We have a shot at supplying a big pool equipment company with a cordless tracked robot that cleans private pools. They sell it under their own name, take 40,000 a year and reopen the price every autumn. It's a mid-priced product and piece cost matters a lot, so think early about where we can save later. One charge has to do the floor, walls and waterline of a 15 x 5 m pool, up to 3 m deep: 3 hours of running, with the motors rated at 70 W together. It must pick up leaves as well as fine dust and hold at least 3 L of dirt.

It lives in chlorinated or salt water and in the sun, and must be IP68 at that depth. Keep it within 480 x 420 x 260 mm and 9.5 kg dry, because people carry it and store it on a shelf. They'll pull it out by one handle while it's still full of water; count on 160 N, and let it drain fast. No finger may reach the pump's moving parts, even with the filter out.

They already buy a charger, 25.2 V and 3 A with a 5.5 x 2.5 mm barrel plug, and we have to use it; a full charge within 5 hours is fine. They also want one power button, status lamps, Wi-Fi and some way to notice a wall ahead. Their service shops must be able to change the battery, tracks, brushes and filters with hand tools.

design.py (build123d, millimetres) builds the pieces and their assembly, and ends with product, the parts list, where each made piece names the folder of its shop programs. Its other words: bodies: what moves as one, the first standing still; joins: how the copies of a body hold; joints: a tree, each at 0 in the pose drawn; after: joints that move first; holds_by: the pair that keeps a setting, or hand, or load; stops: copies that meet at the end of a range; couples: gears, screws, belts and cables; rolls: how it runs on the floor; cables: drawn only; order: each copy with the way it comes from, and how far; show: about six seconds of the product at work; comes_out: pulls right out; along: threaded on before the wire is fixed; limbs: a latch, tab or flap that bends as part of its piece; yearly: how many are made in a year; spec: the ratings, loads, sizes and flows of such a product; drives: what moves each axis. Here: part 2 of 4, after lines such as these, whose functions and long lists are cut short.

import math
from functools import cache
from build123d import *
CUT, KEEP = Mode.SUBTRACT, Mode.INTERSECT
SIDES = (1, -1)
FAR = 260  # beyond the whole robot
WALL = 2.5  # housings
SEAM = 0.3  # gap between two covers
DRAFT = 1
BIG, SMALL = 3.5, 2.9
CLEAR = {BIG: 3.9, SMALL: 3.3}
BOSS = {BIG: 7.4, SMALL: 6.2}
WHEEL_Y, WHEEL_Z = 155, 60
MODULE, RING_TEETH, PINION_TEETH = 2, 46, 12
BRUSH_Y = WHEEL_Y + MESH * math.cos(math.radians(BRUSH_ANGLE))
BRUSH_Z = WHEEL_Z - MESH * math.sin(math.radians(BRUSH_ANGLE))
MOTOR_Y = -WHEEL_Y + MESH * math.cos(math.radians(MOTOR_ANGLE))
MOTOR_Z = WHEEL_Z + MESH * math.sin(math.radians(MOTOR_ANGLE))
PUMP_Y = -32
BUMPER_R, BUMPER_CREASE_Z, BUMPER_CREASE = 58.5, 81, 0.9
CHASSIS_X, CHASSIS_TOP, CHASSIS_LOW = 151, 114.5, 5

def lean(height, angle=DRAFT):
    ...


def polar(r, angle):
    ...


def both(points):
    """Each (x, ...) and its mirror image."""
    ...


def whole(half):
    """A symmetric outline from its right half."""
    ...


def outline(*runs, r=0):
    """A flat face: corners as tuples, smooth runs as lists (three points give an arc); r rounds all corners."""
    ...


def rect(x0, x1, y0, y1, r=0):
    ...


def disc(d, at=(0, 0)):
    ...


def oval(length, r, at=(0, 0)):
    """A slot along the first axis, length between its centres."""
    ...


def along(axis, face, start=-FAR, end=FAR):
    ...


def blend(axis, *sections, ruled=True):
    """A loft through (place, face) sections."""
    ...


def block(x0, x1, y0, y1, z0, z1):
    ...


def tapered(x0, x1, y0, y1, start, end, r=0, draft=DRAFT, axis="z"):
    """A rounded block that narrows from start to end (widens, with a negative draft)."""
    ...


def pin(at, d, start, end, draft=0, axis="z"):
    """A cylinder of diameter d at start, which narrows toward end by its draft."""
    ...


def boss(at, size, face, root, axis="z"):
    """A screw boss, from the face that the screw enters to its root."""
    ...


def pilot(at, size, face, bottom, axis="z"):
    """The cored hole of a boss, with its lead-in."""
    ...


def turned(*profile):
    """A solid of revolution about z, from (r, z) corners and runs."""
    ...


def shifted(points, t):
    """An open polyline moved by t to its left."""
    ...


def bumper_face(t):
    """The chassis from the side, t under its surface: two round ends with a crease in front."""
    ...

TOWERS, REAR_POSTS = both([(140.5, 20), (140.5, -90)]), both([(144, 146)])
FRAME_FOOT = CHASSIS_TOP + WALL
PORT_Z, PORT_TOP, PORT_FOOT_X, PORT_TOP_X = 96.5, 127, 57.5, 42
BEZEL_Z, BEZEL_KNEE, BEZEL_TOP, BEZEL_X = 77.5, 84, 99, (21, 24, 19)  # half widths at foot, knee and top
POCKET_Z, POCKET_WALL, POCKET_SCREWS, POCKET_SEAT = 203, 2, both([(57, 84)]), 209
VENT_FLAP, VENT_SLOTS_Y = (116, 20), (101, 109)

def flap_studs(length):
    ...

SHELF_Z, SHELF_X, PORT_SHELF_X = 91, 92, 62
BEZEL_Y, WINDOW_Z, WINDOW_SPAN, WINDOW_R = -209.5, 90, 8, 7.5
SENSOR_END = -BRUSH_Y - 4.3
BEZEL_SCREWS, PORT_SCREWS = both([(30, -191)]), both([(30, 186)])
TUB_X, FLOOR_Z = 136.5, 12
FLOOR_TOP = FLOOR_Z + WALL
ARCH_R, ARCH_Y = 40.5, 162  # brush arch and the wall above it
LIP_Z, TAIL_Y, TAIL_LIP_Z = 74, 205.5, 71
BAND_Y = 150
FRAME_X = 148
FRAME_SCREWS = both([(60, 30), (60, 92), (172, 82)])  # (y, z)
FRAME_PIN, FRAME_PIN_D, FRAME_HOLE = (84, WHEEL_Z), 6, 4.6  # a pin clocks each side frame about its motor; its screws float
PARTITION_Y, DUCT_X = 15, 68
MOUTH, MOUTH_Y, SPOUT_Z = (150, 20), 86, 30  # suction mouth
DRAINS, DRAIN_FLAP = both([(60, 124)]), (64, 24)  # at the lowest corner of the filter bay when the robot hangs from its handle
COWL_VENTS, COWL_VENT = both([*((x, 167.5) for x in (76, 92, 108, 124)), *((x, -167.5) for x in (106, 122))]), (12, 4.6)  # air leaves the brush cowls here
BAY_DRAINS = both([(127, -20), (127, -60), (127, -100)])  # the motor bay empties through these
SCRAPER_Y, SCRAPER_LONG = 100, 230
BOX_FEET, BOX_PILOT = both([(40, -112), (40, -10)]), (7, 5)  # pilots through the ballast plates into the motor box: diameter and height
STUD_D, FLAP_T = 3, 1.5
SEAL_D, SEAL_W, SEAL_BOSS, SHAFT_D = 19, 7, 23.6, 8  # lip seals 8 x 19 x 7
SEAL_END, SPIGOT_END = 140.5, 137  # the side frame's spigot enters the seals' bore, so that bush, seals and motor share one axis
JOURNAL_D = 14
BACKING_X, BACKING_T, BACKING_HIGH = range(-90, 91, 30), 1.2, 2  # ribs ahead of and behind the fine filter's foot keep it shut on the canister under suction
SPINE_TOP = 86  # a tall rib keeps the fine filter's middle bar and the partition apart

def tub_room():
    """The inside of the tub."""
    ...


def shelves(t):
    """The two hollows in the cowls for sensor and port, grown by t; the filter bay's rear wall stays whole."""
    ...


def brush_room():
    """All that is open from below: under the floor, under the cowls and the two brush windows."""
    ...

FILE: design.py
def side_room(s, t=0):
    """The gear case on one side, open outward; grown by t."""
    inner, outer = s * (TUB_X - t), s * FAR
    grow = lean(FAR - TUB_X, 0.6)
    ring = blend("x", (inner, bumper_face(WALL - t)), (outer, bumper_face(WALL - t - grow)))
    limits = blend("x", *((x, rect(-FAR, FAR, CHASSIS_LOW + WALL - t - g, CHASSIS_TOP - WALL + t + g * 0.02)) for x, g in ((inner, 0), (outer, grow))))
    return (ring & limits) + block(*sorted((inner, outer)), -BAND_Y, BAND_Y, -40, 30)


def mouth(t, z0, z1):
    return tapered(-MOUTH[0] / 2 - t, MOUTH[0] / 2 + t, MOUTH_Y - MOUTH[1] / 2 - t, MOUTH_Y + MOUTH[1] / 2 + t, z0, z1, 5 + t)


def backing_rib(x, s, wall, gap, top):
    """A rib from the filter bay's front (s = -1) or rear wall to this gap from the fine filter's frame, with a lead-in above its top."""
    face = [(cage_y(s, gap, z), z) for z in (FLOOR_TOP - 1, top)]
    peak = top + abs(wall - face[1][0])
    return along("x", outline((wall, FLOOR_TOP - 1), *face, (wall, peak))) & tapered(x - BACKING_T / 2, x + BACKING_T / 2, -FAR, FAR, peak, FLOOR_TOP - 1, draft=-0.5)


def make_chassis():
    with BuildPart() as chassis:
        add(along("x", bumper_face(0), -CHASSIS_X, CHASSIS_X))
        add(block(-FAR, FAR, -FAR, FAR, CHASSIS_LOW, CHASSIS_TOP), mode=KEEP)
        add(tub_room(), mode=CUT)
        add(shelves(0), mode=CUT)
        add(brush_room(), mode=CUT)
        add(along("x", outline((TAIL_Y + 0.4, TAIL_LIP_Z - 1), (FAR, TAIL_LIP_Z - 1), (FAR, 100), (TAIL_Y - 0.2, 100)), 3 - TUB_X, TUB_X - 3), mode=CUT)
        add([side_room(s) for s in SIDES], mode=CUT)
        # A rib in each arch parts the brush halves and backs the axle
        root = BRUSH_Y - ARCH_R - 1.5
        for s in SIDES:
            rib = along("x", outline((s * root, FLOOR_Z + 6), (s * (BRUSH_Y + 9), BRUSH_Z - 8), (s * (BRUSH_Y + 11), 76), (s * (ARCH_Y + 6), 76), (s * 150, 76), (s * root, 50)))
            rib += along("x", outline((s * 160, 75), (s * (BRUSH_Y + 11), 75), (s * (BRUSH_Y + 11.4), 98), (s * 160, 98))) if s > 0 else along("x", outline((-160, 75), (-BRUSH_Y - 3, 75), (-BRUSH_Y - 3, 90), (-160, 90)))
            slot = outline((s * BRUSH_Y - 4.6, 0), [(s * BRUSH_Y - 4.1, BRUSH_Z), (s * BRUSH_Y, BRUSH_Z + 4.1), (s * BRUSH_Y + 4.1, BRUSH_Z)], (s * BRUSH_Y + 4.6, 0))
            add((rib & along("y", outline(*whole([(0.9, 15), (1.65, 100)])))) - along("x", slot) - tub_room() - shelves(0))
        # Partition between motor bay and filter bay, open toward the pump
        wall = along("x", outline((PARTITION_Y - 0.6, FLOOR_TOP - 1), (PARTITION_Y + 2.8, FLOOR_TOP - 1), (PARTITION_Y + 1.9, CHASSIS_TOP), (PARTITION_Y + 0.3, CHASSIS_TOP)), 1 - TUB_X, TUB_X - 1)
        add(wall - along("y", outline(*whole([(DUCT_X + SEAM, BOX_TOP - 0.2), (DUCT_X + SEAM + 0.2, CHASSIS_TOP + 1)])), 0, 30))
        # Ribs that back the fine filter
        front = PARTITION_Y + 1.5
        add([backing_rib(x, s, y, SEAM, SLEEVE_LOW + BACKING_HIGH) for s, y in ((-1, front), (1, root)) for x in BACKING_X])
        add(backing_rib(0, -1, front, FELT_T + STAND_OFF_GAP, SPINE_TOP))
        # Suction mouth with its spout, drain slots, holes for studs and for the motor box
        spout = lambda t: rect(-MOUTH[0] / 2 - t + 0.15, MOUTH[0] / 2 + t - 0.15, MOUTH_Y - MOUTH[1] / 2 - t, MOUTH_Y + MOUTH[1] / 2 + t, 1.6 + t)
        add(blend("z", (FLOOR_TOP - 1, spout(2.45)), (SPOUT_Z - 2, spout(2.2)), (SPOUT_Z, spout(1.1))))  # its lead-in finds the canister's inlet
        add(mouth(0.2, FLOOR_Z - 1, SPOUT_Z + 1), mode=CUT)
        with BuildSketch(Plane.XY.offset(FLOOR_Z)):
            with Locations([(x, y + 3) for x, y in DRAINS]), GridLocations(14, 0, 4, 1):
                RectangleRounded(11, 10, 2)
            with Locations([(x + k, y - DRAIN_FLAP[1] / 2 + 4) for x, y in DRAINS for k in flap_studs(DRAIN_FLAP[0])] + [(x, SCRAPER_Y + 5) for x in scraper_studs()]):
                Circle(STUD_D / 2)
            with Locations(BAY_DRAINS):
                RectangleRounded(5, 16, 2)
        extrude(amount=WALL, mode=CUT)
        add([pin(p, BOX_PILOT[0], FLOOR_TOP - 1, FLOOR_TOP + BOX_PILOT[1] - 0.6, 0.5) + pin(p, BOX_PILOT[0] - 0.1, FLOOR_TOP + BOX_PILOT[1] - 0.6, FLOOR_TOP + BOX_PILOT[1], 35) for p in BOX_FEET])
        add([pin(p, CLEAR[BIG], FLOOR_Z, FLOOR_TOP + BOX_PILOT[1], 0.5) for p in BOX_FEET], mode=CUT)
        # Air vents in the roofs of the cowls
        with BuildSketch(Plane.XY.offset(CHASSIS_TOP - WALL)):
            with Locations(COWL_VENTS):
                RectangleRounded(*COWL_VENT, 2)
        extrude(amount=WALL, mode=CUT)
        # Side walls: bosses and a pin for the side frames, holes for the brush gears, slots for the drive shafts
        for s in SIDES:
            add([boss(p, BIG, s * FRAME_X, s * (TUB_X - 1), "x") for p in FRAME_SCREWS])
            add([pilot(p, BIG, s * FRAME_X, s * (TUB_X - 1), "x") for p in FRAME_SCREWS], mode=CUT)
            add(pin(FRAME_PIN, FRAME_PIN_D, s * (FRAME_FACE + 0.5), s * (TUB_X - 1), -0.5, "x") + pin(FRAME_PIN, FRAME_PIN_D, s * (FRAME_FACE + 0.5), s * (FRAME_FACE + 1.5), 35, "x"))
            add(pin(FRAME_PIN, 2.8, s * (FRAME_FACE + 1.5), s * TUB_X, 0.5, "x"), mode=CUT)
            add([pin((y, BRUSH_Z), JOURNAL_D + 2, s * (TUB_X - 5), s * (TUB_X + 1), axis="x") for y in (BRUSH_Y, -BRUSH_Y)], mode=CUT)
            r = SEAL_BOSS / 2 + 0.5
            slot = outline([(MOTOR_Y - r, MOTOR_Z), (MOTOR_Y, MOTOR_Z - r), (MOTOR_Y + r, MOTOR_Z)], (MOTOR_Y + r + 1, 120), (MOTOR_Y - r - 1, 120))
            add(along("x", slot, s * (TUB_X - 5), s * (SEAL_END + 0.6)) + block(*sorted((s * TUB_X, s * FAR)), MOTOR_Y - 5, MOTOR_Y + 5, 105, 120), mode=CUT)
        add([pin(p, CLEAR[BIG], CHASSIS_TOP - 3, CHASSIS_TOP + 1) for p in TOWERS + REAR_POSTS], mode=CUT)
        # Notch for the bezel; bosses for bezel and port panel
        add(along("y", outline(*whole([(BEZEL_X[0] + 0.3, BEZEL_Z - 0.3), (BEZEL_X[1] + 0.3, BEZEL_KNEE - 2), (BEZEL_X[1] + 0.5, 100)])), -FAR, BEZEL_Y + 10.3) + block(-14, 14, -202, SENSOR_END + SEAM, 80, 100), mode=CUT)
        screws = [(p, SHELF_Z) for p in BEZEL_SCREWS] + [(p, PORT_Z) for p in PORT_SCREWS]
        add([pin(p, BOSS[SMALL], z - 1, z - 10, 1) for p, z in screws])
        add([pilot(p, SMALL, z, z - 8.4) for p, z in screws], mode=CUT)
    return chassis.part


def stud(grip):
    """A pull-through stud under z = 0, for a wall of this thickness."""
    r = STUD_D / 2
    return turned((0, 0.5), (r, 0.5), (r, -grip), (r + 0.5, -grip), (r + 0.5, -grip - 0.5), (r - 0.4, -grip - 2), (0, -grip - 2))


def flap(size, grip):
    """A non-return flap on z = 0, with studs along its edge at y = 0 and a thin hinge beside them."""
    length, width = size
    with BuildPart() as valve:
        add(along("z", rect(-length / 2, length / 2, -4, width - 4, 2), 0, FLAP_T))
        add(block(-length, length, 3.5, 5.5, FLAP_T - 0.6, FLAP_T), mode=CUT)
        with Locations([(x, 0) for x in flap_studs(length)]):
            add(stud(grip))
    return valve.part


def make_drain_flap():
    return flap(DRAIN_FLAP, WALL)


def make_vent_flap():
    return flap(VENT_FLAP, POCKET_WALL)


def make_inlet_flap():
    return flap(INLET_FLAP, CAGE_WALL)


def scraper_studs():
    return [k * (SCRAPER_LONG - 20) / 4 for k in range(-2, 3)]


def make_scraper():
    with BuildPart() as scraper:
        add(along("x", outline((4, 0), (4, 2), (-4, 2), (-4.4, FLOOR_Z - 1.5), (-5.6, FLOOR_Z - 1.5), (-6.4, 0)), -SCRAPER_LONG / 2, SCRAPER_LONG / 2))
        with Locations([(x, 0) for x in scraper_studs()]):
            add(stud(WALL))
    return scraper.part


BALLAST, BALLAST_T, BALLAST_HOLE = (20, 120), 3, BOX_PILOT[0] + 0.4
BALLAST_Y = (BOX_FEET[0][1] + BOX_FEET[2][1]) / 2
BALLAST_HOLES = [(0, y - BALLAST_Y) for _, y in BOX_FEET[::2]]


def make_ballast_plate():
    with BuildPart() as plate:
        with BuildSketch():
            RectangleRounded(*BALLAST, 6)
            with Locations(BALLAST_HOLES):
                Circle(BALLAST_HOLE / 2, mode=CUT)
        extrude(amount=BALLAST_T)
    return plate.part


# ---------------------------------------------------------------- track units; round pieces are built along z, which points outward

TRACK_X, TRACK_W, TRACK_R, BELT_R, BELT_IN = 152, 38, 60, 57.5, 54.5
PITCH_R, WHEEL_TEETH, BELT_TEETH, TOOTH_H, TOOTH_W = (BELT_R + BELT_IN) / 2, 38, 104, 3, (5.4, 3.4)
# The wheels are larger than the track as moulded and stretch it by 5 mm; its teeth and their grooves then have one pitch, 9.39
TYRE_R = BELT_IN + 0.8
BELT_LONG, RIB_PAIRS = 4 * WHEEL_Y + 2 * math.pi * PITCH_R, 50
RIB_GAP, RIB_W = 4.4, (3.8, 1.8)
WHEEL_X, WHEEL_W, WEB_Z, RIM_R, SPOKES = 152.5, 30.5, 16.5, 51.9, 5
WHEEL_FLANGE = 3  # shuts the grooves on the outer side and keeps the track on; the chassis keeps it on the inner
STUB_D, STUB_END, STUB_PAD, BUSH_WALL, PLAY = 14, 179, 1.5, 2, 0.25
SHIFT, BACKLASH = 0.4, 0.35
GEAR_X, GEAR_W = 152.2, 14
FRAME_FACE = FRAME_X + WALL
COVER_X, COVER_R, COVER_WALL = 184, 53.8, 2
TEETH_W = WHEEL_X + WHEEL_W - WHEEL_FLANGE - TRACK_X - 0.5
HOOKS, HOOK_W, HOOK_T, HOOK_BARB = [(y, s) for y in (-84, 84) for s in SIDES], 10, 2, 0.8
HOOK_Z = 36


def on_belt(s, r, side=0.0):
    """The point at radius r, s along the pitch line from the top of the front wheel, and side further along the surface."""
    run, bend = 2 * WHEEL_Y, math.pi * PITCH_R
    s %= 2 * (run + bend)
    turn = 1 if s < run + bend else -1
    s = s if turn > 0 else s - run - bend
    if s <= run:
        return turn * (s - WHEEL_Y + side), turn * r
    a = (s - run) / PITCH_R
    return turn * (WHEEL_Y + r * math.sin(a) + side * math.cos(a)), turn * (r * math.cos(a) - side * math.sin(a))


def make_track():
    pitch = BELT_LONG / BELT_TEETH
    first = 2 * WHEEL_Y % pitch / 2

    def lug(s, root, tip, widths, side=0):
        slant = (widths[0] - widths[1]) / 2 / abs(tip - root) * 0.6
        below = root - math.copysign(0.6, tip - root)
        return outline(*(on_belt(s, r, side + w) for r, w in ((below, -widths[0] / 2 - slant), (below, widths[0] / 2 + slant), (tip, widths[1] / 2), (tip, -widths[1] / 2))))

    with BuildPart() as track:
        with BuildSketch():
            SlotCenterToCenter(2 * WHEEL_Y, 2 * BELT_R)
            SlotCenterToCenter(2 * WHEEL_Y, 2 * BELT_IN, mode=CUT)
        extrude(amount=TRACK_W)
        # Paired cross ribs with sloped ends
        ribs = []
        for k in range(RIB_PAIRS):
            for side in (-RIB_GAP / 2, RIB_GAP / 2):
                low, full = (lug(k * BELT_LONG / RIB_PAIRS + side, BELT_R, tip, (RIB_W[0], w)) for tip, w in ((BELT_R + 0.8, 3), (TRACK_R, RIB_W[1])))
                ribs.append(blend("z", (0.4, low), (2, full), (TRACK_W - 2, full), (TRACK_W - 0.4, low)))
        add(ribs)
        # Teeth that the wheels drive
        add([along("z", lug(first + k * pitch, BELT_IN, BELT_IN - TOOTH_H, TOOTH_W), 0, TEETH_W) for k in range(BELT_TEETH)])
    return track.part


def gear_face(teeth, root, tip, thicker, inset=0.0):
    """Involute teeth with the profile shift, one on the x axis; thicker: added on the pitch circle."""
    r, pressure = MODULE * teeth / 2, math.radians(20)
    base, involute = r * math.cos(pressure), lambda a: math.tan(a) - a
    thick = MODULE * (math.pi / 2 + 2 * SHIFT * math.tan(pressure)) + thicker - 2 * inset
    half = lambda at: math.degrees(thick / (2 * r) + involute(pressure) - involute(math.acos(min(base / at, 1))))
    start, runs = max(base, root - inset), []
    radii = (start, (2 * start + tip) / 3 + 0.3, tip - inset)
    for k in range(teeth):
        a = 360 * k / teeth
        foot = [[polar(root - inset, a + s * (half(start) + 1))] if root < base else [] for s in (-1, 1)]
        runs += [*foot[0], [polar(q, a - half(q)) for q in radii], [polar(q, a + half(q)) for q in radii[::-1]], *foot[1]]
    return outline(*runs)


def pinion_teeth():
    r = MODULE * PINION_TEETH / 2 + SHIFT * MODULE
    return blend("z", *((z, gear_face(PINION_TEETH, r - 1.25 * MODULE, r + 0.9 * MODULE, -BACKLASH / 2, lean(z, 0.55))) for z in (0, GEAR_W)))


def rim_face(inset):
    step, runs = 360 / WHEEL_TEETH, []
    for k in range(WHEEL_TEETH):
        for r, w in ((TYRE_R, -TOOTH_W[0] - 1.1), (RIM_R, -TOOTH_W[1] - 0.6), (RIM_R, TOOTH_W[1] + 0.6), (TYRE_R, TOOTH_W[0] + 1.1)):
            runs.append(polar(r - inset, k * step + math.degrees((w / 2 + math.copysign(inset * 0.8, w)) / r)))
    return outline(*runs)


def make_wheel():
    pitch = MODULE * RING_TEETH / 2 + SHIFT * MODULE
    hub, middle, long = STUB_D + 2 * (BUSH_WALL + PLAY), WEB_Z + WALL / 2, STUB_END - WHEEL_X - 0.4
    with BuildPart() as wheel:
        flange = WHEEL_W - WHEEL_FLANGE
        add(blend("z", *((z, rim_face(lean(z - flange, 0.5))) for z in (0, flange))))
        add(turned((0, flange), (TYRE_R + 0.05, flange), (TYRE_R + 0.05, WHEEL_W - 0.6), (TYRE_R - 0.5, WHEEL_W), (0, WHEEL_W)))
        # Ring gear on the inner side, a hollow on the outer
        add(blend("z", *((z, gear_face(RING_TEETH, pitch - 0.8 * MODULE, pitch + 1.2 * MODULE, BACKLASH / 2, -lean(WEB_Z - z, 0.55))) for z in (0, WEB_Z))), mode=CUT)
        add(pin((0, 0), 2 * (RIM_R - WALL), WHEEL_W, WEB_Z + WALL, DRAFT), mode=CUT)
        # Hub and ribbed spokes
        add([pin((0, 0), hub + 2 * WALL + 0.4, middle, z, 0.6) for z in (0.3 + STUB_PAD, long)])
        with PolarLocations(0, SPOKES):
            add([tapered(hub / 2 + 1, RIM_R - 1.5, y - 0.8, y + 0.8, WEB_Z + 1, long - 2) for y in (-4, 4)])
        with BuildSketch(Plane.XY.offset(WEB_Z)):
            with PolarLocations(0, SPOKES, 180 / SPOKES):
                add(outline((19, -3), (36, -15), (41, 0), (36, 15), (19, 3), r=3))
        extrude(amount=WALL, mode=CUT)
        add(pin((0, 0), hub - 0.08, STUB_PAD, WHEEL_W, 0.5), mode=CUT)
    return wheel.part


def bush(bore, length, flange, draft=0.5, wall=BUSH_WALL):
    """A flanged plain bush: the flange under z = 0, the sleeve narrowing above it."""
    r, less = bore / 2, lean(length, draft)
    with BuildPart() as sleeve:
        add(turned((r + 0.4, -flange), (r + wall + 2.5, -flange), (r + wall + 2.5, 0), (r + wall, 0), (r + wall - less, length - 0.5), (r + wall - less - 0.3, length), (r - less, length), (r, 0.4 - flange)))
    return sleeve.part


# Each bush is also trapped by its flange, between the side frame and its wheel or gear. Bore, length and flange
WHEEL_BUSH, BRUSH_BUSH, SHAFT_BUSH = (STUB_D + 2 * PLAY - 0.1, STUB_END - WHEEL_X - STUB_PAD - 0.7, 1.9), (JOURNAL_D + 2 * PLAY, 7, 1.3), (SHAFT_D + 0.5, 7, 1.3)
CAP_R, CAP_T = 14, 2


def make_wheel_bush():
    return bush(*WHEEL_BUSH, wall=BUSH_WALL + 0.05)


def make_brush_bush():
    return bush(*BRUSH_BUSH)


def make_shaft_bush():
    return bush(*SHAFT_BUSH)


def make_wheel_cap():
    with BuildPart() as cap:
        add(turned((CLEAR[BIG] / 2, 0), (CAP_R, 0), (CAP_R, 1.2), (CAP_R - 1, CAP_T), (CLEAR[BIG] / 2, CAP_T)))
    return cap.part


def d_face(t):
    """An 8 mm shaft with its flat at 7, grown by t."""
    return (disc(SHAFT_D + 2 * t) & rect(-9, SHAFT_D / 2 - 1 + t, -9, 9)).face()


SHAFT_END, PINION_WEB = 162.5, 2


def make_drive_pinion():
    seat = SHAFT_END - GEAR_X
    with BuildPart() as pinion:
        add(pinion_teeth())
        add(turned((6.3, 0), (6.5, seat - 1), (7.9, seat - 1), (8.1, 0)), mode=CUT)
        add(pin((0, 0), 15.6, seat + PINION_WEB, GEAR_W + 1, -2), mode=CUT)
        add(blend("z", (0, d_face(0.15)), (seat, d_face(0.05))) + pin((0, 0), SHAFT_D + 1.2, 0, 0.5, 45) + pin((0, 0), 4.4, 0, GEAR_W), mode=CUT)
    return pinion.part


def frame_face(t):
    return (oval(2 * WHEEL_Y, BUMPER_R - WALL - 1.5 - t, (0, WHEEL_Z)) & rect(-FAR, FAR, CHASSIS_LOW + WALL + 0.5 + t, CHASSIS_TOP - WALL - 0.3 - t)).face()


# Place, the bush's bore, the seat's diameter at its end, and that end
BUSH_SEATS = [((s * BRUSH_Y, BRUSH_Z), BRUSH_BUSH[0], 23, FRAME_FACE - 7) for s in SIDES] + [((s * MOTOR_Y, MOTOR_Z), SHAFT_BUSH[0], SEAL_D - 0.15, SPIGOT_END) for s in SIDES]


def make_side_frame():  # the same piece left and right
    with BuildPart() as frame:
        add(along("x", frame_face(0), FRAME_X, FRAME_FACE))
        # Hollow stub axles, with a pad at the root and a screw boss in the tip
        for y in (WHEEL_Y, -WHEEL_Y):
            add(pin((y, WHEEL_Z), 43, FRAME_FACE, FRAME_FACE + STUB_PAD, 60, "x"))
            add(pin((y, WHEEL_Z), STUB_D, FRAME_FACE, STUB_END, 0.5, "x"))
            room = pin((y, WHEEL_Z), STUB_D - 5, FRAME_X, STUB_END - 13.5, 1, "x")
            add(room + pilot((y, WHEEL_Z), BIG, STUB_END, STUB_END - 14, "x"), mode=CUT)
        # Rails that back the track and carry the cover, with their stiffeners
        reach = BELT_IN - TOOTH_H - 0.4
        for s in SIDES:
            add(tapered(-96, 96, *sorted((WHEEL_Z + s * reach, WHEEL_Z + s * (reach - 2.4))), FRAME_FACE, COVER_X, draft=0.6, axis="x"))
        add([tapered(y - 1, y + 1, WHEEL_Z - reach + 1, WHEEL_Z + reach - 1, FRAME_FACE, FRAME_FACE + 14, axis="x") for y in (-94, -32, 32, 94)])
        # Seats for the bushes; the drive shaft's seat is the spigot that enters the motor box
        add([pin(p, d, end + 0.6, FRAME_X + 1, -0.55, "x") + pin(p, d, end + 0.6, end, 35, "x") for p, _, d, end in BUSH_SEATS])
        add([pin(p, bore + 2 * BUSH_WALL - 0.08, FRAME_FACE, end - 1, 0.5, "x") for p, bore, _, end in BUSH_SEATS], mode=CUT)
        with BuildSketch(Plane.YZ.offset(FRAME_X)):
            with Locations(FRAME_SCREWS):
                Circle(FRAME_HOLE / 2)
            with Locations(both([FRAME_PIN])):
                SlotOverall(FRAME_PIN_D + 3, FRAME_PIN_D + 0.2)
            with Locations([(y, WHEEL_Z + s * (HOOK_Z - 2)) for y, s in HOOKS]):
                Rectangle(HOOK_W + 0.6, 4.2)
        extrude(amount=WALL, mode=CUT)
    return frame.part


COVER_BEAD = [(53.8, 0), (53.5, 4.4), (52.4, 5.9), (50.4, 5.9), (47.6, 2.6)]  # (r, height) of the rim
COVER_FIELD, COVER_CROWN, DISH_R = 3.6, 2.6, (38, 45)
COLLET_T, COLLET_W, COLLET_BEAD, HOOK_RIB = 1.4, 6, 0.25, 3


def cover_crown(t):
    """The cover's bulge between its two dishes, lowered by t."""
    z, r = COVER_FIELD - t, DISH_R[0] - 1
    bulge = along("x", outline((-r, z - 0.5), (r, z - 0.5), [(r, z), (0, z + COVER_CROWN), (-r, z)]), -WHEEL_Y, WHEEL_Y)
    dish = turned((0, z - 1), (DISH_R[0] + t * 0.3, z - 1), (DISH_R[0] + t * 0.3, z - 0.1), (DISH_R[1] + 1 + t * 0.3, z + COVER_CROWN + 0.4), (0, z + COVER_CROWN + 0.4))
    return bulge - [dish.moved(Pos(x, 0)) for x in (WHEEL_Y, -WHEEL_Y)]


def stadium(*profile):
    """A profile (r, z) carried round both wheels."""
    face = outline(*profile)
    straight = along("x", face, -WHEEL_Y, WHEEL_Y)
    end = Solid.revolve(Plane.YZ.offset(WHEEL_Y) * face, -180, Axis((WHEEL_Y, 0, 0), (0, 0, 1)))
    return straight + [end, straight.rotate(Axis.Z, 180), end.rotate(Axis.Z, 180)]

def make_side_cover():
    low = COVER_FIELD - COVER_WALL
    with BuildPart() as cover:
        add(stadium((0, low), (0, COVER_FIELD), [(DISH_R[0] + 1, COVER_FIELD), (43.5, COVER_FIELD - 0.25), COVER_BEAD[-1]], *COVER_BEAD[-2::-1], (51.7, 0), (51.4, 3.6), (48.6, 0.6), (46.5, 0.6), (DISH_R[0] + 1, low)))
        add(cover_crown(0))
        add(cover_crown(COVER_WALL), mode=CUT)
        # At each end four fingers centre it on the wheel's cap and snap behind it: 25 N press them on, 70 N draw them off
        r, z = CAP_R + 0.02, STUB_END - COVER_X
        collet = turned((r, low + 1), (r, z), (r - COLLET_BEAD, z - 0.15), (r - COLLET_BEAD, z - 0.5), (r + 0.4, z - 1.5), (r + COLLET_T - 0.15, z - 1.5), (r + COLLET_T, low + 1))
        with Locations([(x, 0) for x in (WHEEL_Y, -WHEEL_Y)]), PolarLocations(0, 2, angular_range=180):
            add(collet & tapered(-COLLET_W / 2, COLLET_W / 2, -20, 20, low + 1, z - 1.5))
        # Feet on the frame's rails and four ribbed snap hooks, whose ramps let go when the cover is prised off
        pad = [(47, 0), (52.5, 0), (52.5, 4.5), (50.8, 4.5), (47, 1.2)]
        add([along("x", outline(*((s * y, z) for y, z in pad))) & tapered(x - 1, x + 1, -60, 60, 4.5, 0) for x in (-90, -30, 30, 90) for s in SIDES])
        catch = FRAME_X - COVER_X - 0.1
        for x, s in HOOKS:
            tip = HOOK_Z + HOOK_BARB + 0.1
            hook = [(tip + 0.1, low + 1), (tip, -1), (HOOK_Z, -2), (HOOK_Z, catch), (tip, catch - 0.45), (tip, catch - 1), (HOOK_Z - 0.5, catch - 4), (HOOK_Z - 1.5, catch - 4), (HOOK_Z - HOOK_T - 0.2, low + 1)]
            add(along("x", outline(*((s * y, z) for y, z in hook))) & tapered(x - HOOK_W / 2 - 0.4, x + HOOK_W / 2 + 0.4, -60, 60, low + 1, catch - 4, draft=0.7))
            rib = [(HOOK_Z - 1, low + 1), (HOOK_Z - 1, catch + 4), (HOOK_Z - HOOK_T - HOOK_RIB, low + 1)]
            add(along("x", outline(*((s * y, z) for y, z in rib))) & tapered(x - 0.85, x + 0.85, -60, 60, low + 1, catch + 4, draft=0.5))
    return cover.part


# ---------------------------------------------------------------- brushes, along z from the robot's middle

BRUSH_IN, BRUSH_OUT, BRUSH_R, SLEEVE_R, FIN_ROWS, FIN_T = 4, 132, 38, 24.6, 12, (2.4, 1.7)
CORE_R, CORE_WALL, CORE_DRAFT, DOG_FLATS, DOG_LONG = 22.8, 2, 0.6, 11.6, 12
FINS = [[(4, 31), (36, 44), (49, 57), (68, 90), (101, 109), (114, 131.5)], [(4, 27), (32, 40), (45, 56), (68, 90), (101, 108), (112, 120), (124, 131.5)]]
BANDS, BAND_RIBS = [(58.5, 66.5), (91.5, 99.5)], 36
AXLE_END, SLEEVE_STRETCH = 156.2, 0.021


def core_r(z):
    return CORE_R - lean(z - BRUSH_IN, CORE_DRAFT)


def brush_keys(t):
    """Two keys along the core, grown by t."""
    key = blend("z", *((z, rect(core_r(z) - 0.8 - t, core_r(z) + 1, -w - t, w + t)) for z, w in ((BRUSH_IN + 8, 1.1), (BRUSH_OUT + 1, 2.4))))
    return [key, key.rotate(Axis.Z, 180)]


def dog_face(t):
    return (disc(JOURNAL_D - 0.6 + 2 * t) & rect(-DOG_FLATS / 2 - t, DOG_FLATS / 2 + t, -9, 9)).face()


def make_brush_core():
    end, middle = BRUSH_OUT - CORE_WALL, (BRUSH_IN + BRUSH_OUT) / 2
    with BuildPart() as core:
        add(turned((core_r(BRUSH_IN), BRUSH_IN), (core_r(middle) + 0.03, middle), (core_r(BRUSH_OUT), BRUSH_OUT - 0.6), (core_r(BRUSH_OUT) - 0.6, BRUSH_OUT), (0, BRUSH_OUT), (0, BRUSH_OUT - DOG_LONG), (9, BRUSH_OUT - DOG_LONG), (9.2, end), (core_r(end) - CORE_WALL, end), (CORE_R - CORE_WALL, BRUSH_IN)))
        add(brush_keys(0.1), mode=CUT)
        add(blend("z", (BRUSH_OUT - DOG_LONG, dog_face(0.05)), (BRUSH_OUT, dog_face(0.17))), mode=CUT)
        with BuildSketch(Plane.XY.offset(end)):
            with PolarLocations(14.5, 4, 45):
                Circle(2.5)  # it floods through these
        extrude(amount=CORE_WALL, mode=CUT)
    return core.part


def make_brush_cap():
    r, plug = SHAFT_D / 2 + 0.15, CORE_R - CORE_WALL + 0.03
    with BuildPart() as cap:
        add(turned((r + 0.4, 2), (SLEEVE_R - 0.5, 2), (SLEEVE_R - 0.5, BRUSH_IN), (plug, BRUSH_IN), (plug - 0.07, 11.5), (plug - 0.4, 12), (plug - 1.8, 12), (plug - 2, BRUSH_IN), (r + 2.2, BRUSH_IN), (r + 2, 14), (r + 0.1, 14), (r, 2.4)))
    return cap.part


def make_brush_sleeve():  # 40 Shore A: the fins reach 4 below the tracks, and 4 N on all four halves bend them that far
    with BuildPart() as sleeve:
        add(pin((0, 0), 2 * SLEEVE_R, BRUSH_IN, BRUSH_OUT - 0.5))
        section = outline((SLEEVE_R - 1, -FIN_T[0] / 2), (BRUSH_R, -FIN_T[1] / 2), (BRUSH_R, FIN_T[1] / 2), (SLEEVE_R - 1, FIN_T[0] / 2))
        for row, fins in enumerate(FINS):
            with PolarLocations(0, FIN_ROWS // 2, 360 * (row + 0.5) / FIN_ROWS):
                add([along("z", section, z0, z1) & along("y", rect(SLEEVE_R - 5, BRUSH_R - 0.05, z0, z1, 1.5)) for z0, z1 in fins])
        with PolarLocations(0, BAND_RIBS, 180 / BAND_RIBS):
            add([block(SLEEVE_R - 0.5, SLEEVE_R + 0.9, -0.8, 0.8, z0, z1) for z0, z1 in BANDS])
        add(pin((0, 0), 2 * CORE_R * (1 - SLEEVE_STRETCH), BRUSH_IN, BRUSH_OUT, CORE_DRAFT) - brush_keys(0), mode=CUT)
    return sleeve.part


def make_brush_gear():
    dog, neck, seat = BRUSH_OUT - DOG_LONG - GEAR_X, BRUSH_OUT + 0.2 - GEAR_X, AXLE_END - GEAR_X - 0.3
    with BuildPart() as gear:
        add(pinion_teeth())
        add(pin((0, 0), JOURNAL_D + 0.05, 0, neck, 0.5))
        add(blend("z", (neck, dog_face(0.19)), (dog, dog_face(0.07))))
        add(pin((0, 0), 15.6, seat, GEAR_W + 1, -1), mode=CUT)
        add(pin((0, 0), SHAFT_D + 0.3, seat + 0.1, dog - 1, -0.5), mode=CUT)
    return gear.part


AXLE_TAP, AXLE_DRILL, AXLE_HOLE = 9, 13, 2.5


def make_brush_axle():
    with BuildPart() as axle:
        Cylinder(SHAFT_D / 2, 2 * AXLE_END)
        chamfer(axle.edges().filter_by(GeomType.CIRCLE), 0.5)
        for s in SIDES:  # M4 at each end
            add(turned((0, s * AXLE_END), (2, s * AXLE_END), (2, s * (AXLE_END - AXLE_TAP)), (1.65, s * (AXLE_END - AXLE_TAP)), (1.65, s * (AXLE_END - AXLE_DRILL + 1)), (0, s * (AXLE_END - AXLE_DRILL))), mode=CUT)
        add(pin((0, 0), AXLE_HOLE, -SHAFT_D, SHAFT_D, axis="x"), mode=CUT)  # a pin, put in between the brush halves, holds it while a screw is turned
    return axle.part


# ---------------------------------------------------------------- sealed motor box

BOX_WALL, BOX_X, BOX_Y, BOX_R = 3, 118, (-143, -2), 2  # inside, at the rim
BOX_LOW, BOX_RIM = FLOOR_TOP + BALLAST_T, 93
BOX_FLOOR_T, LID_RIB, LID_LIP = 4, (10, 16), 8  # under 3 m of water the impeller shifts by 0.3 of its 1.25 tip gap; the lip keeps the gasket squeezed
BOX_FLOOR, BOX_TOP = BOX_LOW + BOX_FLOOR_T, BOX_RIM + BOX_WALL
LID_RIBS_X, TOWER_RIBS_X, CROSS_RIBS_Y = (-82, 82), (-22, 0, 22), (-86, -112)
PROP_Y, PROP_T = (-98, -28), 3.6  # two walls beside the battery prop lid and floor against each other
FLANGE, FLANGE_T, CORD, GROOVE_AT, GROOVE = 15, 4.4, 3, 3.8, (3.9, 2.3)
LID_SCREWS = [*((x, y) for x in range(-100, 101, 50) for y in (BOX_Y[0] - 10.5, BOX_Y[1] + 10.5)), *both([(BOX_X + 10.5, y) for y in (-146, -94, -48, 1)])]
MOTOR_X, GEARBOX_D, GEARBOX_L, CAN_D, CAN_L, SPIGOT, MOTOR_PCD = 117.5, 37, 30, 36, 46, (12, 3), 31
SEAT_T, SHOULDER_D, RING_SEAT, RING_CORD = 4, 4, (6.4, 0.8), 1  # the motor screws' shoulders seat on the motor; an O-ring seals under each head
MOTOR_HOLES = [polar(MOTOR_PCD / 2, 45 + 90 * k) for k in range(4)]
PUMP_D, PUMP_L, PUMP_Z, PUMP_SHAFT = 52, 48, 142, 36
# Sealed M12 sockets in the lid, each with its own coding: place, and the way that its angled plug points
LEADS = {"Charger": ((100, -26), 45), "Panel": ((100, -56), 235), "Sensor": ((100, -86), 260)}
SOCKET_THREAD, SOCKET_HIGH, PLUG_HIGH, PLUG_LONG = 16, 13, 27, 28
VALVE_AT, VALVE_THREAD = (-100, -56), 12
DUCT_SCREWS = both([(DUCT_X + 6, -12), (DUCT_X + 6, -70)])
CELL_D, CELL_L, CELL_PITCH, SERIES, PARALLEL, STRIP_T, PACK_Y = 18.4, 65, 20, 6, 4, 0.2, -59
HOLDER = (SERIES * CELL_PITCH + 2, PARALLEL * CELL_PITCH + 2, 8)
STRIPS_X = [(k - (SERIES - 1) / 2) * CELL_PITCH for k in range(SERIES)]
PACK_RIB, WRAP_T = 3, 0.25  # the wrapped pack stands on ribs, over a sump of 85 mL
STRIP_Z = BOX_FLOOR + PACK_RIB + WRAP_T
CELL_Z = STRIP_Z + STRIP_T
CELL_TOP = CELL_Z + CELL_L
PAD, PAD_X = (24, 62, 3.5), 45  # squeezed by a quarter
PROBE, PROBE_AT = (24, 8, 1.6), (0, -8)  # water gathers here, on the pool's floor and on its wall
BOARD, BOARD_AT, BOARD_Z = (48, 92), (90, -53), BOX_FLOOR + 11
BOARD_HOLES = [(x, y) for x in (-20, 20) for y in (-42, 42)]
PLUGS = {"Battery": (-17, -6, 11), "Charger": (-17, 5, 11), "Left drive": (-8, -40, 8), "Right drive": (8, -40, 8), "Pump": (-11, -24, 11),
         "Panel": (-8, 41, 7), "Sensor": (7, 41, 7), "Leak probe": (-18.5, 13, 7)}  # middle and height
BMS, BMS_AT, BMS_HOLES = (36, 66, 4), (-90, -45), [(0, -29), (0, 29)]
DESICCANT, DESICCANT_AT = (50, 30, 9), (0, -114)


def box_plan(t):
    return rect(-BOX_X - t, BOX_X + t, BOX_Y[0] - t, BOX_Y[1] + t, BOX_R + t)


def box_body(t):
    """The box, t outside its inner face; its front foot slopes clear of the brush arch."""
    low = BOX_FLOOR - t * BOX_FLOOR_T / BOX_WALL
    slope = shifted([(-162.5, 96), (-130.2, 48), (-129.7, 0)], -t)
    return blend("z", (low, box_plan(t - lean(BOX_RIM - low, 0.55))), (BOX_RIM, box_plan(t))) & along("x", outline(*slope, (FAR, 0), (FAR, FAR), (slope[0][0], FAR)))


def seal_seat(top):
    """On a wall from z = 0 to SEAT_T: the boss for two lip seals, and what is cut from it for them, the motor's spigot, its screws and their O-rings."""
    neck = pin((0, 0), SEAL_BOSS, BOX_WALL, top, 0.55)
    bore = pin((0, 0), SEAL_D - 0.25, SEAT_T, top, -0.5) + pin((0, 0), SEAL_D + 1, top, top - 0.6, 45)
    screws = [pin(p, SHOULDER_D + 0.1, -1, SEAT_T) + pin(p, RING_SEAT[0], SEAT_T - RING_SEAT[1], SEAT_T + 1) for p in MOTOR_HOLES]
    return neck, [bore + pin((0, 0), SPIGOT[0] + 0.2, -1, top), *screws]


def side_place(s, x, y, z, turn=0):
    """Puts z along the outward axis on side s; x then points toward the tail on the side +1, and y up."""
    return Location(Plane((s * x, y, z), x_dir=(0, s, 0), z_dir=(s, 0, 0))) * Rot(0, 0, turn)


def make_motor_box():
    posts = [(BOARD_AT[0] + x, BOARD_AT[1] + y) for x, y in BOARD_HOLES] + [(BMS_AT[0] + x, BMS_AT[1] + y) for x, y in BMS_HOLES]
    with BuildPart() as box:
        add(box_body(BOX_WALL))
        add(along("z", box_plan(FLANGE), BOX_RIM - FLANGE_T / 2, BOX_RIM) + along("z", box_plan(FLANGE - 0.1), BOX_RIM - FLANGE_T, BOX_RIM - FLANGE_T / 2))
        add(box_body(0), mode=CUT)
        add(along("z", box_plan(GROOVE_AT + GROOVE[0] / 2) - box_plan(GROOVE_AT - GROOVE[0] / 2), BOX_RIM - GROOVE[1], BOX_RIM), mode=CUT)
        add([pin(p, BOSS[BIG], BOX_RIM - 1, BOX_RIM - 13.5, 1) for p in LID_SCREWS])
        add([pilot(p, BIG, BOX_RIM, BOX_RIM - 11.5) for p in LID_SCREWS], mode=CUT)
        # A square seat for each gear motor, with the seals' boss outside
        neck, holes = seal_seat(SEAL_END - MOTOR_X)
        for s in SIDES:
            with Locations(side_place(s, MOTOR_X, MOTOR_Y, MOTOR_Z)):
                add(along("z", rect(-15.5, 15.5, -15.5, 15.5, 4.5), 0, SEAT_T))
                add(neck)
                add(holes, mode=CUT)
        # Blind bosses for the chassis' pilots and screws, posts for the boards
        seat = FLOOR_TOP + BOX_PILOT[1] + 0.2
        add([pin(p, BOSS[BIG] + 0.6, BOX_FLOOR - 1, BOX_LOW + 14, 1) for p in BOX_FEET])
        add([pin(p, BOX_PILOT[0] + 0.2, BOX_LOW, seat, 0.5) + pilot(p, BIG, seat, BOX_LOW + 12) for p in BOX_FEET], mode=CUT)
        add([boss(p, SMALL, BOARD_Z, BOX_FLOOR - 1) for p in posts])
        add([pilot(p, SMALL, BOARD_Z, BOX_FLOOR) for p in posts], mode=CUT)
        # The battery's bay: two props, two fences and a rib under each row of cells
        x, y = HOLDER[0] / 2 + WRAP_T + 0.2, HOLDER[1] / 2 + WRAP_T + 0.2
        add([tapered(*sorted((s * x, s * (x + PROP_T))), *PROP_Y, BOX_FLOOR, BOX_RIM - 0.1, draft=0.5) for s in SIDES])
        add([tapered(-half, half, *sorted((PACK_Y + s * y, PACK_Y + s * (y + 2))), BOX_FLOOR, BOX_FLOOR + 10) for s, half in ((-1, 34), (1, 14))])
        add([tapered(u - 1.2, u + 1.2, PACK_Y - 38, PACK_Y + 38, BOX_FLOOR, BOX_FLOOR + PACK_RIB) for u in STRIPS_X])
    return box.part


def make_box_gasket():
    with BuildPart() as gasket:
        path = box_plan(GROOVE_AT).outer_wire()
        with BuildSketch(Plane(path @ 0, z_dir=path % 0)):
            Circle(CORD / 2)
        sweep(path=path)
    return gasket.part


def tower_rib(x, t):
    """A deep rib from the pump's tower to the lid's front edge, grown by t."""
    top, front = BOX_TOP + LID_RIB[1] + t, BOX_Y[0] - 4
    side = outline((front, BOX_TOP), (front + 0.2, BOX_TOP + 6), (front + 26, top), (PUMP_Y, top), (PUMP_Y, BOX_TOP))
    return along("x", side) & tapered(x - 1.25 - t, x + 1.25 + t, -FAR, 0, BOX_TOP, top)


def make_box_lid():
    tower = (0, PUMP_Y)
    with BuildPart() as lid:
        add(along("z", box_plan(FLANGE), BOX_RIM, BOX_TOP))
        add(block(-DUCT_X - 1, DUCT_X + 1, 0, PARTITION_Y - 0.2, BOX_RIM, BOX_TOP))  # the duct's floor reaches the partition
        add(pin(tower, PUMP_D + 4 + 2 * BOX_WALL, BOX_TOP, PUMP_Z + SEAT_T, DRAFT))
        # A lip that centres it in the box and stiffens its rim, ribs against the water's pressure
        add(tapered(-112, 112, BOX_Y[0] + SEAM, BOX_Y[0] + WALL, BOX_RIM, BOX_RIM - LID_LIP))
        for s in SIDES:
            add(tapered(*sorted((s * (BOX_X - SEAM), s * (BOX_X - WALL))), -102, -6, BOX_RIM, BOX_RIM - LID_LIP))
            add(tapered(*sorted((s * 16, s * 112)), BOX_Y[1] - WALL, BOX_Y[1] - SEAM, BOX_RIM, BOX_RIM - LID_LIP))
        add([tapered(x - 1.1, x + 1.1, BOX_Y[0] - 4, BOX_Y[1] + 4, BOX_TOP, BOX_TOP + LID_RIB[0]) for x in LID_RIBS_X])
        add([tower_rib(x, 0) for x in TOWER_RIBS_X])
        top, end = BOX_TOP + LID_RIB[1], LID_RIBS_X[1]
        beam = along("y", outline(*whole([(end, BOX_TOP), (end, BOX_TOP + LID_RIB[0]), (end - 30, top)])))
        add([beam & tapered(-FAR, FAR, y - 1.25, y + 1.25, BOX_TOP, top) for y in CROSS_RIBS_Y])
        add(pin(tower, PUMP_D + 4, BOX_RIM, PUMP_Z, DRAFT), mode=CUT)
        neck, holes = seal_seat(SEAT_T + 2 * SEAL_W + 0.4)
        with Locations((*tower, PUMP_Z)):
            add(neck)
            add(holes, mode=CUT)
        add([pin(p, BOSS[SMALL], BOX_RIM + 1, BOX_TOP - 11, 1) for p in DUCT_SCREWS])
        add([pilot(p, SMALL, BOX_TOP, BOX_TOP - 8.6) for p in DUCT_SCREWS], mode=CUT)
        with BuildSketch(Plane.XY.offset(BOX_RIM)):
            with Locations(LID_SCREWS):
                Circle(CLEAR[BIG] / 2)
            with Locations([p for p, _ in LEADS.values()]):
                Circle(SOCKET_THREAD / 2 + 0.1)
            with Locations(VALVE_AT):
                Circle(VALVE_THREAD / 2 + 0.1)
        extrude(amount=BOX_WALL, mode=CUT)
    return lid.part


def motor_case(*steps):
    """A motor behind z = 0, from (diameter, length) steps, with spigot and four M3 holes."""
    with BuildPart() as case:
        z = 0
        for d, length in steps:
            add(pin((0, 0), d, z, z - length))
            z -= length
        chamfer(case.edges().filter_by(GeomType.CIRCLE).sort_by(Axis.Z)[0], 1.5)
        add(pin((0, 0), SPIGOT[0], 0, SPIGOT[1]))
        add([pin((0, 0), SHAFT_D + 0.1, -20, SPIGOT[1]), *(pin(p, 3, 0, -6) for p in MOTOR_HOLES)], mode=CUT)
    return case.part


def motor_shaft(length, flat):
    """A stainless shaft with a flat and an M4 hole at its end."""
    with BuildPart() as shaft:
        add(turned((0, -19.9), (SHAFT_D / 2, -19.9), (SHAFT_D / 2, length - 0.6), (SHAFT_D / 2 - 0.6, length), (0, length)))
        add([block(SHAFT_D / 2 - 1, 9, -9, 9, length - flat, length), pin((0, 0), 4, length, length - 9)], mode=CUT)
    return shaft.part


def make_gear_motor():
    return motor_case((GEARBOX_D, GEARBOX_L), (CAN_D, CAN_L))


def make_gear_motor_shaft():
    return motor_shaft(SHAFT_END - MOTOR_X, SHAFT_END - GEAR_X + 0.2)


def make_pump_motor():
    return motor_case((PUMP_D, PUMP_L))


def make_pump_motor_shaft():
    return motor_shaft(PUMP_SHAFT, 14.2)


def make_shaft_seal():
    r, h, w = SHAFT_D / 2, (SEAL_D - SHAFT_D) / 2, SEAL_W
    ring = [(0.93, 0), (1, 0.1), (1, 0.9), (0.93, 1), (0.76, 1), (0.72, 0.95), (0.72, 0.28)]
    lip = [(0.3, 0.28), (0.25, 0.42), (0.3, 0.56), (0.3, 0.76), (0.36, 0.8), (0.36, 0.88), (0.3, 0.95), (0.23, 0.95), (0, 0.72), (0.205, 0.28), (0.22, 0)]
    with BuildPart() as seal:
        add(turned(*((r + a * h, b * w) for a, b in ring), *((r + a * w, b * w) for a, b in lip)))
    return seal.part


def cell_places():
    return [((i - (SERIES - 1) / 2) * CELL_PITCH, (j - (PARALLEL - 1) / 2) * CELL_PITCH) for i in range(SERIES) for j in range(PARALLEL)]


def make_cell_holder():
    with BuildPart() as holder:
        with Locations(cell_places()):
            add(pin((0, 0), CELL_PITCH + 2, 0, HOLDER[2], 0.7))
            add(pin((0, 0), CELL_D - 0.2, 0, HOLDER[2], -0.6), mode=CUT)  # grips an 18650 cell
    return holder.part


STRIP_L, STRIP_W, STRIP_HOLE, END_HOLE = PARALLEL * CELL_PITCH - 8, 10, 8, 2.5
LINK_HOLES = [(0, k * CELL_PITCH) for k in (-1, 0, 1)]
TAG_L = 14  # the end strips stand out behind the pack, with a hole for the lead
END_HOLES = [(0, (STRIP_L + TAG_L) / 2 - 3.5)]


def strip(width, length, holes, d):
    with BuildPart() as plate:
        with BuildSketch():
            RectangleRounded(width, length, 2)
            with Locations(holes):
                Circle(d / 2, mode=CUT)
        extrude(amount=STRIP_T)
    return plate.part


def make_link_strip():
    return strip(STRIP_W + CELL_PITCH, STRIP_L, LINK_HOLES, STRIP_HOLE)


def make_end_strip():
    return strip(STRIP_W, STRIP_L + TAG_L, END_HOLES, END_HOLE)


def make_pack_wrap():
    """A shrink sleeve over the whole pack, folded shut in front; tags and leads leave at its rear."""
    x, y, t = HOLDER[0] / 2 + 0.02, HOLDER[1] / 2 + 0.1, WRAP_T
    with BuildPart() as wrap:
        add(along("y", rect(-x - t, x + t, STRIP_Z - t, CELL_TOP + STRIP_T + t, 1.5 + t), PACK_Y - y - t, PACK_Y + y))
        add(along("y", rect(-x, x, STRIP_Z, CELL_TOP + STRIP_T, 1.5), PACK_Y - y, PACK_Y + y), mode=CUT)
    return wrap.part


def make_leak_probe():
    with BuildPart() as probe:
        with BuildSketch():
            RectangleRounded(*PROBE[:2], 1)
        extrude(amount=PROBE[2])
    return probe.part


def make_battery_pad():
    with BuildPart() as pad:
        with BuildSketch():
            RectangleRounded(*PAD[:2], 3)
        extrude(amount=PAD[2])
    return pad.part


def make_main_board():
    with BuildPart() as board:
        with BuildSketch():
            RectangleRounded(*BOARD, 2)
            with Locations(BOARD_HOLES):
                Circle(1.6, mode=CUT)
        extrude(amount=1.6)
    return board.part


def make_protection_board():
    with BuildPart() as module:
        with BuildSketch():
            Rectangle(*BMS[:2])
            with Locations(BMS_HOLES):
                Circle(1.6, mode=CUT)
        extrude(amount=1.6)
        add(block(-15, 15, -22, 22, 1.6, BMS[2]))
    return module.part


def make_desiccant_bag():
    with BuildPart() as bag:
        Box(DESICCANT[0], DESICCANT[1] - 8, DESICCANT[2], align=(Align.CENTER, Align.CENTER, Align.MIN))
        fillet(bag.edges(), 3)
    return bag.part


# ---------------------------------------------------------------- pump but for the guard

SHROUD_D, SHROUD_TOP, DUCT_ROOF, DUCT_Y, DUCT_WALL = 70, 204.5, 168, (-78, PARTITION_Y + 4), 2.2
# Left-handed blades of 32 mm pitch: at 2800 rpm they take 0.11 N m and lift about 235 L/min at 5 kPa, of which mouth, flap, guard and grille
# use 3.5 and the clean filters 1.2; the jet pushes with 5 N
IMPELLER_D, HUB_D, BLADES, BLADE_SPAN, BLADE_PITCH, BLADE_T = 68, 20, 3, 96, 32, 2.2
IMPELLER_Z, HUB_H = PUMP_Z + PUMP_SHAFT - 14, 25
GUARD_T, GUARD_COLLAR, GUARD_SCREWS = 3, 5, both([(SHROUD_D / 2 + 9, PUMP_Y)])
GRID_T, GRID_SLOT, GRID_BAR, GRID_COUNT = 3.6, (5.4, 22), 1.8, (18, 3)  # a grid in the duct's mouth keeps fingers from the impeller while the canister is out


def blade(r0, r1, span, thick):
    """A helical sheet between two radii, from its middle surface down to z = -thick (or evenly about it, for a blade)."""
    sections = []
    for k in range(7):
        angle = span * (k / 6 - 0.5)
        z = HUB_H / 2 + 2 - BLADE_PITCH * angle / 360
        t = BLADE_T * (1 - 0.45 * abs(k / 3 - 1) ** 2)
        face = rect(r0, r1, -thick, z) if thick else rect(r0, r1, z - t / 2, z + t / 2)
        sections.append((Plane.XZ * face).rotate(Axis.Z, angle).outer_wire())
    return Solid.make_loft(sections)


def make_impeller():
    with BuildPart() as impeller:
        with PolarLocations(0, BLADES):
            add(blade(HUB_D / 2 - 1.5, IMPELLER_D / 2, BLADE_SPAN, 0))
        add(pin((0, 0), HUB_D + 0.4, 0, HUB_H, 1.2))
        with PolarLocations(0, BLADES):  # under each blade the hub is drafted the other way
            add(blade(HUB_D / 2 - 1.4, HUB_D, BLADE_SPAN, 10) & pin((0, 0), HUB_D + 0.5, 0, HUB_H, -1.5))
        add(turned((6.1, 0), (6.3, 14), (7.8, 14), (8.1, 0)), mode=CUT)
        add(pin((0, 0), HUB_D - 4.6, 14 + PINION_WEB, HUB_H + 1, -1), mode=CUT)
        add(blend("z", (0, d_face(0.17)), (14, d_face(0.04))) + pin((0, 0), SHAFT_D + 1.2, 0, 0.5, 45) + pin((0, 0), 4.4, 0, HUB_H), mode=CUT)
    return impeller.part


def duct_room(t):
    """The hood over the pump and its shroud, t outside the inner face."""
    x = DUCT_X - DUCT_WALL + t
    hood_ = tapered(-x, x, DUCT_Y[0] + DUCT_WALL - t, 60, BOX_TOP, DUCT_ROOF + t, 22 + t)
    r = SHROUD_D / 2 + t
    bell = turned((0, DUCT_ROOF - 1), (r + 5, DUCT_ROOF - 1), (r + 5, DUCT_ROOF + t * 0.4), (r + 0.3, DUCT_ROOF + 5 + t * 0.4), (r, SHROUD_TOP), (0, SHROUD_TOP))
    return hood_ + bell.moved(Pos(0, PUMP_Y))


def grid_wall(back):
    """From the grid's drafted inner face to y = back."""
    front = DUCT_Y[1] - GRID_T
    return along("x", outline((front, BOX_TOP), (back, BOX_TOP), (back, FAR), (front - lean(FAR - BOX_TOP, 0.55), FAR)))


def stand_off(x, z):
    """A short rib on a bar of the grid, with a lead-in above and below."""
    tip = cage_y(-1, FELT_T + STAND_OFF_GAP, z)
    high = tip - DUCT_Y[1]
    sections = ((DUCT_Y[1], GRID_BAR / 2, STAND_OFF_TIP / 2 + high), (tip, GRID_BAR / 2 - lean(high), STAND_OFF_TIP / 2))
    return blend("y", *((y, rect(x - u, x + u, z - v, z + v)) for y, u, v in sections))


def make_pump_duct():
    (w, h), (columns, rows) = GRID_SLOT, GRID_COUNT
    with BuildPart() as duct:
        add(duct_room(DUCT_WALL))
        add([along("z", rect(x - 9, x + 9, y - 6, y + 6, 4), BOX_TOP, BOX_TOP + WALL) for x, y in [(x - math.copysign(4, x), y) for x, y in DUCT_SCREWS]])
        add([boss(p, SMALL, SHROUD_TOP, DUCT_ROOF + 1) for p in GUARD_SCREWS])
        add(duct_room(0) - grid_wall(FAR), mode=CUT)
        add([block(-FAR, FAR, DUCT_Y[1], FAR, 0, FAR), *(tower_rib(x, SEAM) for x in TOWER_RIBS_X)], mode=CUT)
        with Locations([((i - (columns - 1) / 2) * (w + GRID_BAR), 0, DUCT_ROOF - 0.2 - k * (h + GRID_BAR)) for i in range(columns) for k in range(rows)]):
            add(tapered(-w / 2, w / 2, -h, 0, DUCT_Y[1], DUCT_Y[1] - 2 * GRID_T, axis="y"), mode=CUT)
        add([stand_off(k * (w + GRID_BAR), z) for k in STAND_OFF_BARS for z in STAND_OFF_Z])
        add([pin(p, CLEAR[SMALL], BOX_TOP, BOX_TOP + 3) for p in DUCT_SCREWS] + [pilot(p, SMALL, SHROUD_TOP, SHROUD_TOP - 12) + pin(p, 3.4, DUCT_ROOF - 1, SHROUD_TOP - 14, 0.5) for p in GUARD_SCREWS], mode=CUT)
    return duct.part


def make_impeller_guard():
    r = SHROUD_D / 2
    with BuildPart() as guard:
        with BuildSketch():
            SlotOverall(2 * r + 28, 11)
            Circle(r + DUCT_WALL)
            Circle(r, mode=CUT)
            for ring in (28.8, 22.5, 16.2, 9.9):  # no gap is wider than the grid's slots
                Circle(ring + 0.6)
                Circle(ring - 0.6, mode=CUT)
            with PolarLocations(r / 2 + 2, 8, 22.5):
                Rectangle(r - 2, 1.4)
            Circle(4.2)
            Circle(2.6, mode=CUT)
            with Locations([(x, 0) for x, _ in GUARD_SCREWS]):
                Circle(CLEAR[SMALL] / 2, mode=CUT)
        extrude(amount=GUARD_T)
        add(turned((r - 0.4, 0), (r + 1.2, 0), (r + 1.1, GUARD_T + GUARD_COLLAR), (r - 0.3, GUARD_T + GUARD_COLLAR)))  # leads the jet into the grille
    return guard.part



CAGE_X, CAGE_Y, CAGE_R, CAGE_WALL, CAGE_LOW, LEDGE_Z = 117, (25.5, 134), 9, 2, 18, 190
CAGE_MID, CAGE_RIM, CAGE_STEP = sum(CAGE_Y) / 2, 3.5, CAGE_WALL + 0.9
WINDOW_LOW, WINDOW_TOP, BAR, PANEL_LAP = 28, LEDGE_Z - 9, 5, 3.5
MESH_T, FELT_T = 0.5, 1
INLET_TOP, INLET_FLAP = 52, (MOUTH[0] + 10, MOUTH[1] + 16)
CANISTER_TOP = LEDGE_Z + 2 * CAGE_WALL
HANDLE_X, HANDLE_Y, HANDLE_HIGH, HANDLE_T = 81, (36, 48), 9, 3.5  # a bail that lies folded on the cover; raised, it leaves 35 for the fingers
PIVOT_Z, PIVOT_D = CANISTER_TOP + CAGE_WALL + HANDLE_HIGH / 2, 5
EAR_X, EAR_R = (CAGE_X - CAGE_STEP - CAGE_WALL + 0.1, CAGE_X - 2.2), 5.5
LIP_X, LIP_HIGH, COVER_VENTS = (26, 58), 11, [(x, 56) for x in (-60, 0, 60)]  # two lips to lift the cover by
CLIP_W, CLIP_T, CLIP_BARB, CLIP_RAMP = 16, 1.8, 1.1, 30  # the cover carries no load, and suction draws it shut; each of its clips lets go at 14 N
BEAD_L, BEAD, SLEEVE_LOW = 40, 0.8, CAGE_LOW + 3  # two beads keep the fine filter on the canister with about 20 N
STAND_OFF_BARS, STAND_OFF_Z = (-7, 0, 7), ((WINDOW_LOW + WINDOW_TOP) / 2, 145)  # stand-offs on the pump's grid face the fine filter's bars and keep it off the grid
STAND_OFF_TIP, STAND_OFF_GAP = 4, 0.8
FRAME_BACK, MIDDLE_X, LEAD_X = 164, 131.5, 134


def frame_body(t):
    """The middle frame, t inside its outer face."""
    return blend("z", (CHASSIS_TOP, rect(t - MIDDLE_X, MIDDLE_X - t, PARTITION_Y + t, 161 - t, 6 - t)), (LEDGE_Z - t, rect(t - 125, 125 - t, PARTITION_Y + 2 + t, 147 - t, 14 - t)))


def duct_notch():
    """The opening that drops over the duct's end."""
    top = DUCT_ROOF + DUCT_WALL + SEAM
    return along("y", outline(*whole([(DUCT_X + SEAM, BOX_TOP), (DUCT_X + SEAM - lean(top - BOX_TOP), top)])), 0, 24)


def make_middle_frame():
    with BuildPart() as frame:
        add(frame_body(0))
        add(along("z", rect(-149, 149, PARTITION_Y - 3, REAR_POSTS[0][1] + 5, 4) + rect(-137, 137, 100, FRAME_BACK, 4), CHASSIS_TOP, FRAME_FOOT))
        add(tapered(LEAD_X + 2.4, LEAD_X + 4, 30, 136, FRAME_FOOT, FRAME_FOOT + 5))  # keeps the charging lead off the track
        add(frame_body(2.2), mode=CUT)
        add(along("z", cage_plan(-FELT_T - 0.6), LEDGE_Z - 5, FAR), mode=CUT)
        add(duct_notch() + block(-DUCT_X - 2, DUCT_X + 2, 0, PARTITION_Y - 0.3, 0, FAR), mode=CUT)
        add([pin(p, CLEAR[BIG], CHASSIS_TOP, FRAME_FOOT) for p in TOWERS[:2] + REAR_POSTS], mode=CUT)
    return frame.part


def cage_plan(t):
    return rect(t - CAGE_X, CAGE_X - t, CAGE_Y[0] + t, CAGE_Y[1] - t, max(CAGE_R - t, 1))


def cage_y(s, t, z):
    """y of the fine filter frame's front (s = -1) or rear face at this height, t outside it."""
    return CAGE_MID + s * (CAGE_Y[1] - CAGE_MID - lean(LEDGE_Z - z) + t)


def cage_body(t, low, top):
    """The filter's tapered box, t inside the fine filter frame's outer face."""
    return blend("z", *((z, rect(d - CAGE_X, CAGE_X - d, CAGE_Y[0] + d, CAGE_Y[1] - d, CAGE_R - t)) for z, d in ((low, t + lean(LEDGE_Z - low)), (top, t + (LEDGE_Z - top) * lean(1)))))


def window_span(long):
    """Half the open width of a long or short side, at the window's foot and top."""
    half = CAGE_X if long else (CAGE_Y[1] - CAGE_Y[0]) / 2
    return [half - CAGE_R - PANEL_LAP - lean(LEDGE_Z - z) for z in (WINDOW_LOW, WINDOW_TOP)]


def cage_windows():
    """Windows through all four sides, between bars."""
    middle, cuts = (WINDOW_LOW + WINDOW_TOP) / 2, []
    for long, count in ((True, 4), (False, 1)):
        low, top = window_span(long)
        at = 0 if long else CAGE_MID
        pane = outline((at - low, WINDOW_LOW), (at + low, WINDOW_LOW), (at + top, WINDOW_TOP), (at - top, WINDOW_TOP))
        bars = [rect(-FAR, FAR, middle - BAR / 2, middle + BAR / 2)] + [rect(at + u - BAR / 2, at + u + BAR / 2, 0, FAR) for u in ((k / count - 0.5) * 2 * low for k in range(1, count))]
        reach = [(0, CAGE_Y[0] + 11), (CAGE_Y[1] - 11, FAR)] if long else [(-FAR, 11 - CAGE_X), (CAGE_X - 11, FAR)]
        cuts += [along("y" if long else "x", face, *ends) for face in (pane - bars).faces() for ends in reach]
    return cuts


def make_fine_filter_frame():
    with BuildPart() as cage:
        add(cage_body(0, SLEEVE_LOW, LEDGE_Z))
        add(along("z", cage_plan(-CAGE_RIM), LEDGE_Z, LEDGE_Z + CAGE_WALL))
        add(cage_body(CAGE_WALL, SLEEVE_LOW + 3, LEDGE_Z + CAGE_WALL) + cage_body(CAGE_STEP - 0.15, SLEEVE_LOW, SLEEVE_LOW + 3), mode=CUT)  # its foot closes round the canister
        add(cage_windows(), mode=CUT)
    return cage.part


def inlet_body(t, low, top):
    """The canister's inlet, t inside its outer face."""
    x, y = MOUTH[0] / 2 + 4.7 - t, MOUTH[1] / 2 + 4.7 - t
    return tapered(-x, x, MOUTH_Y - y, MOUTH_Y + y + 8, low, top, 6 - t)
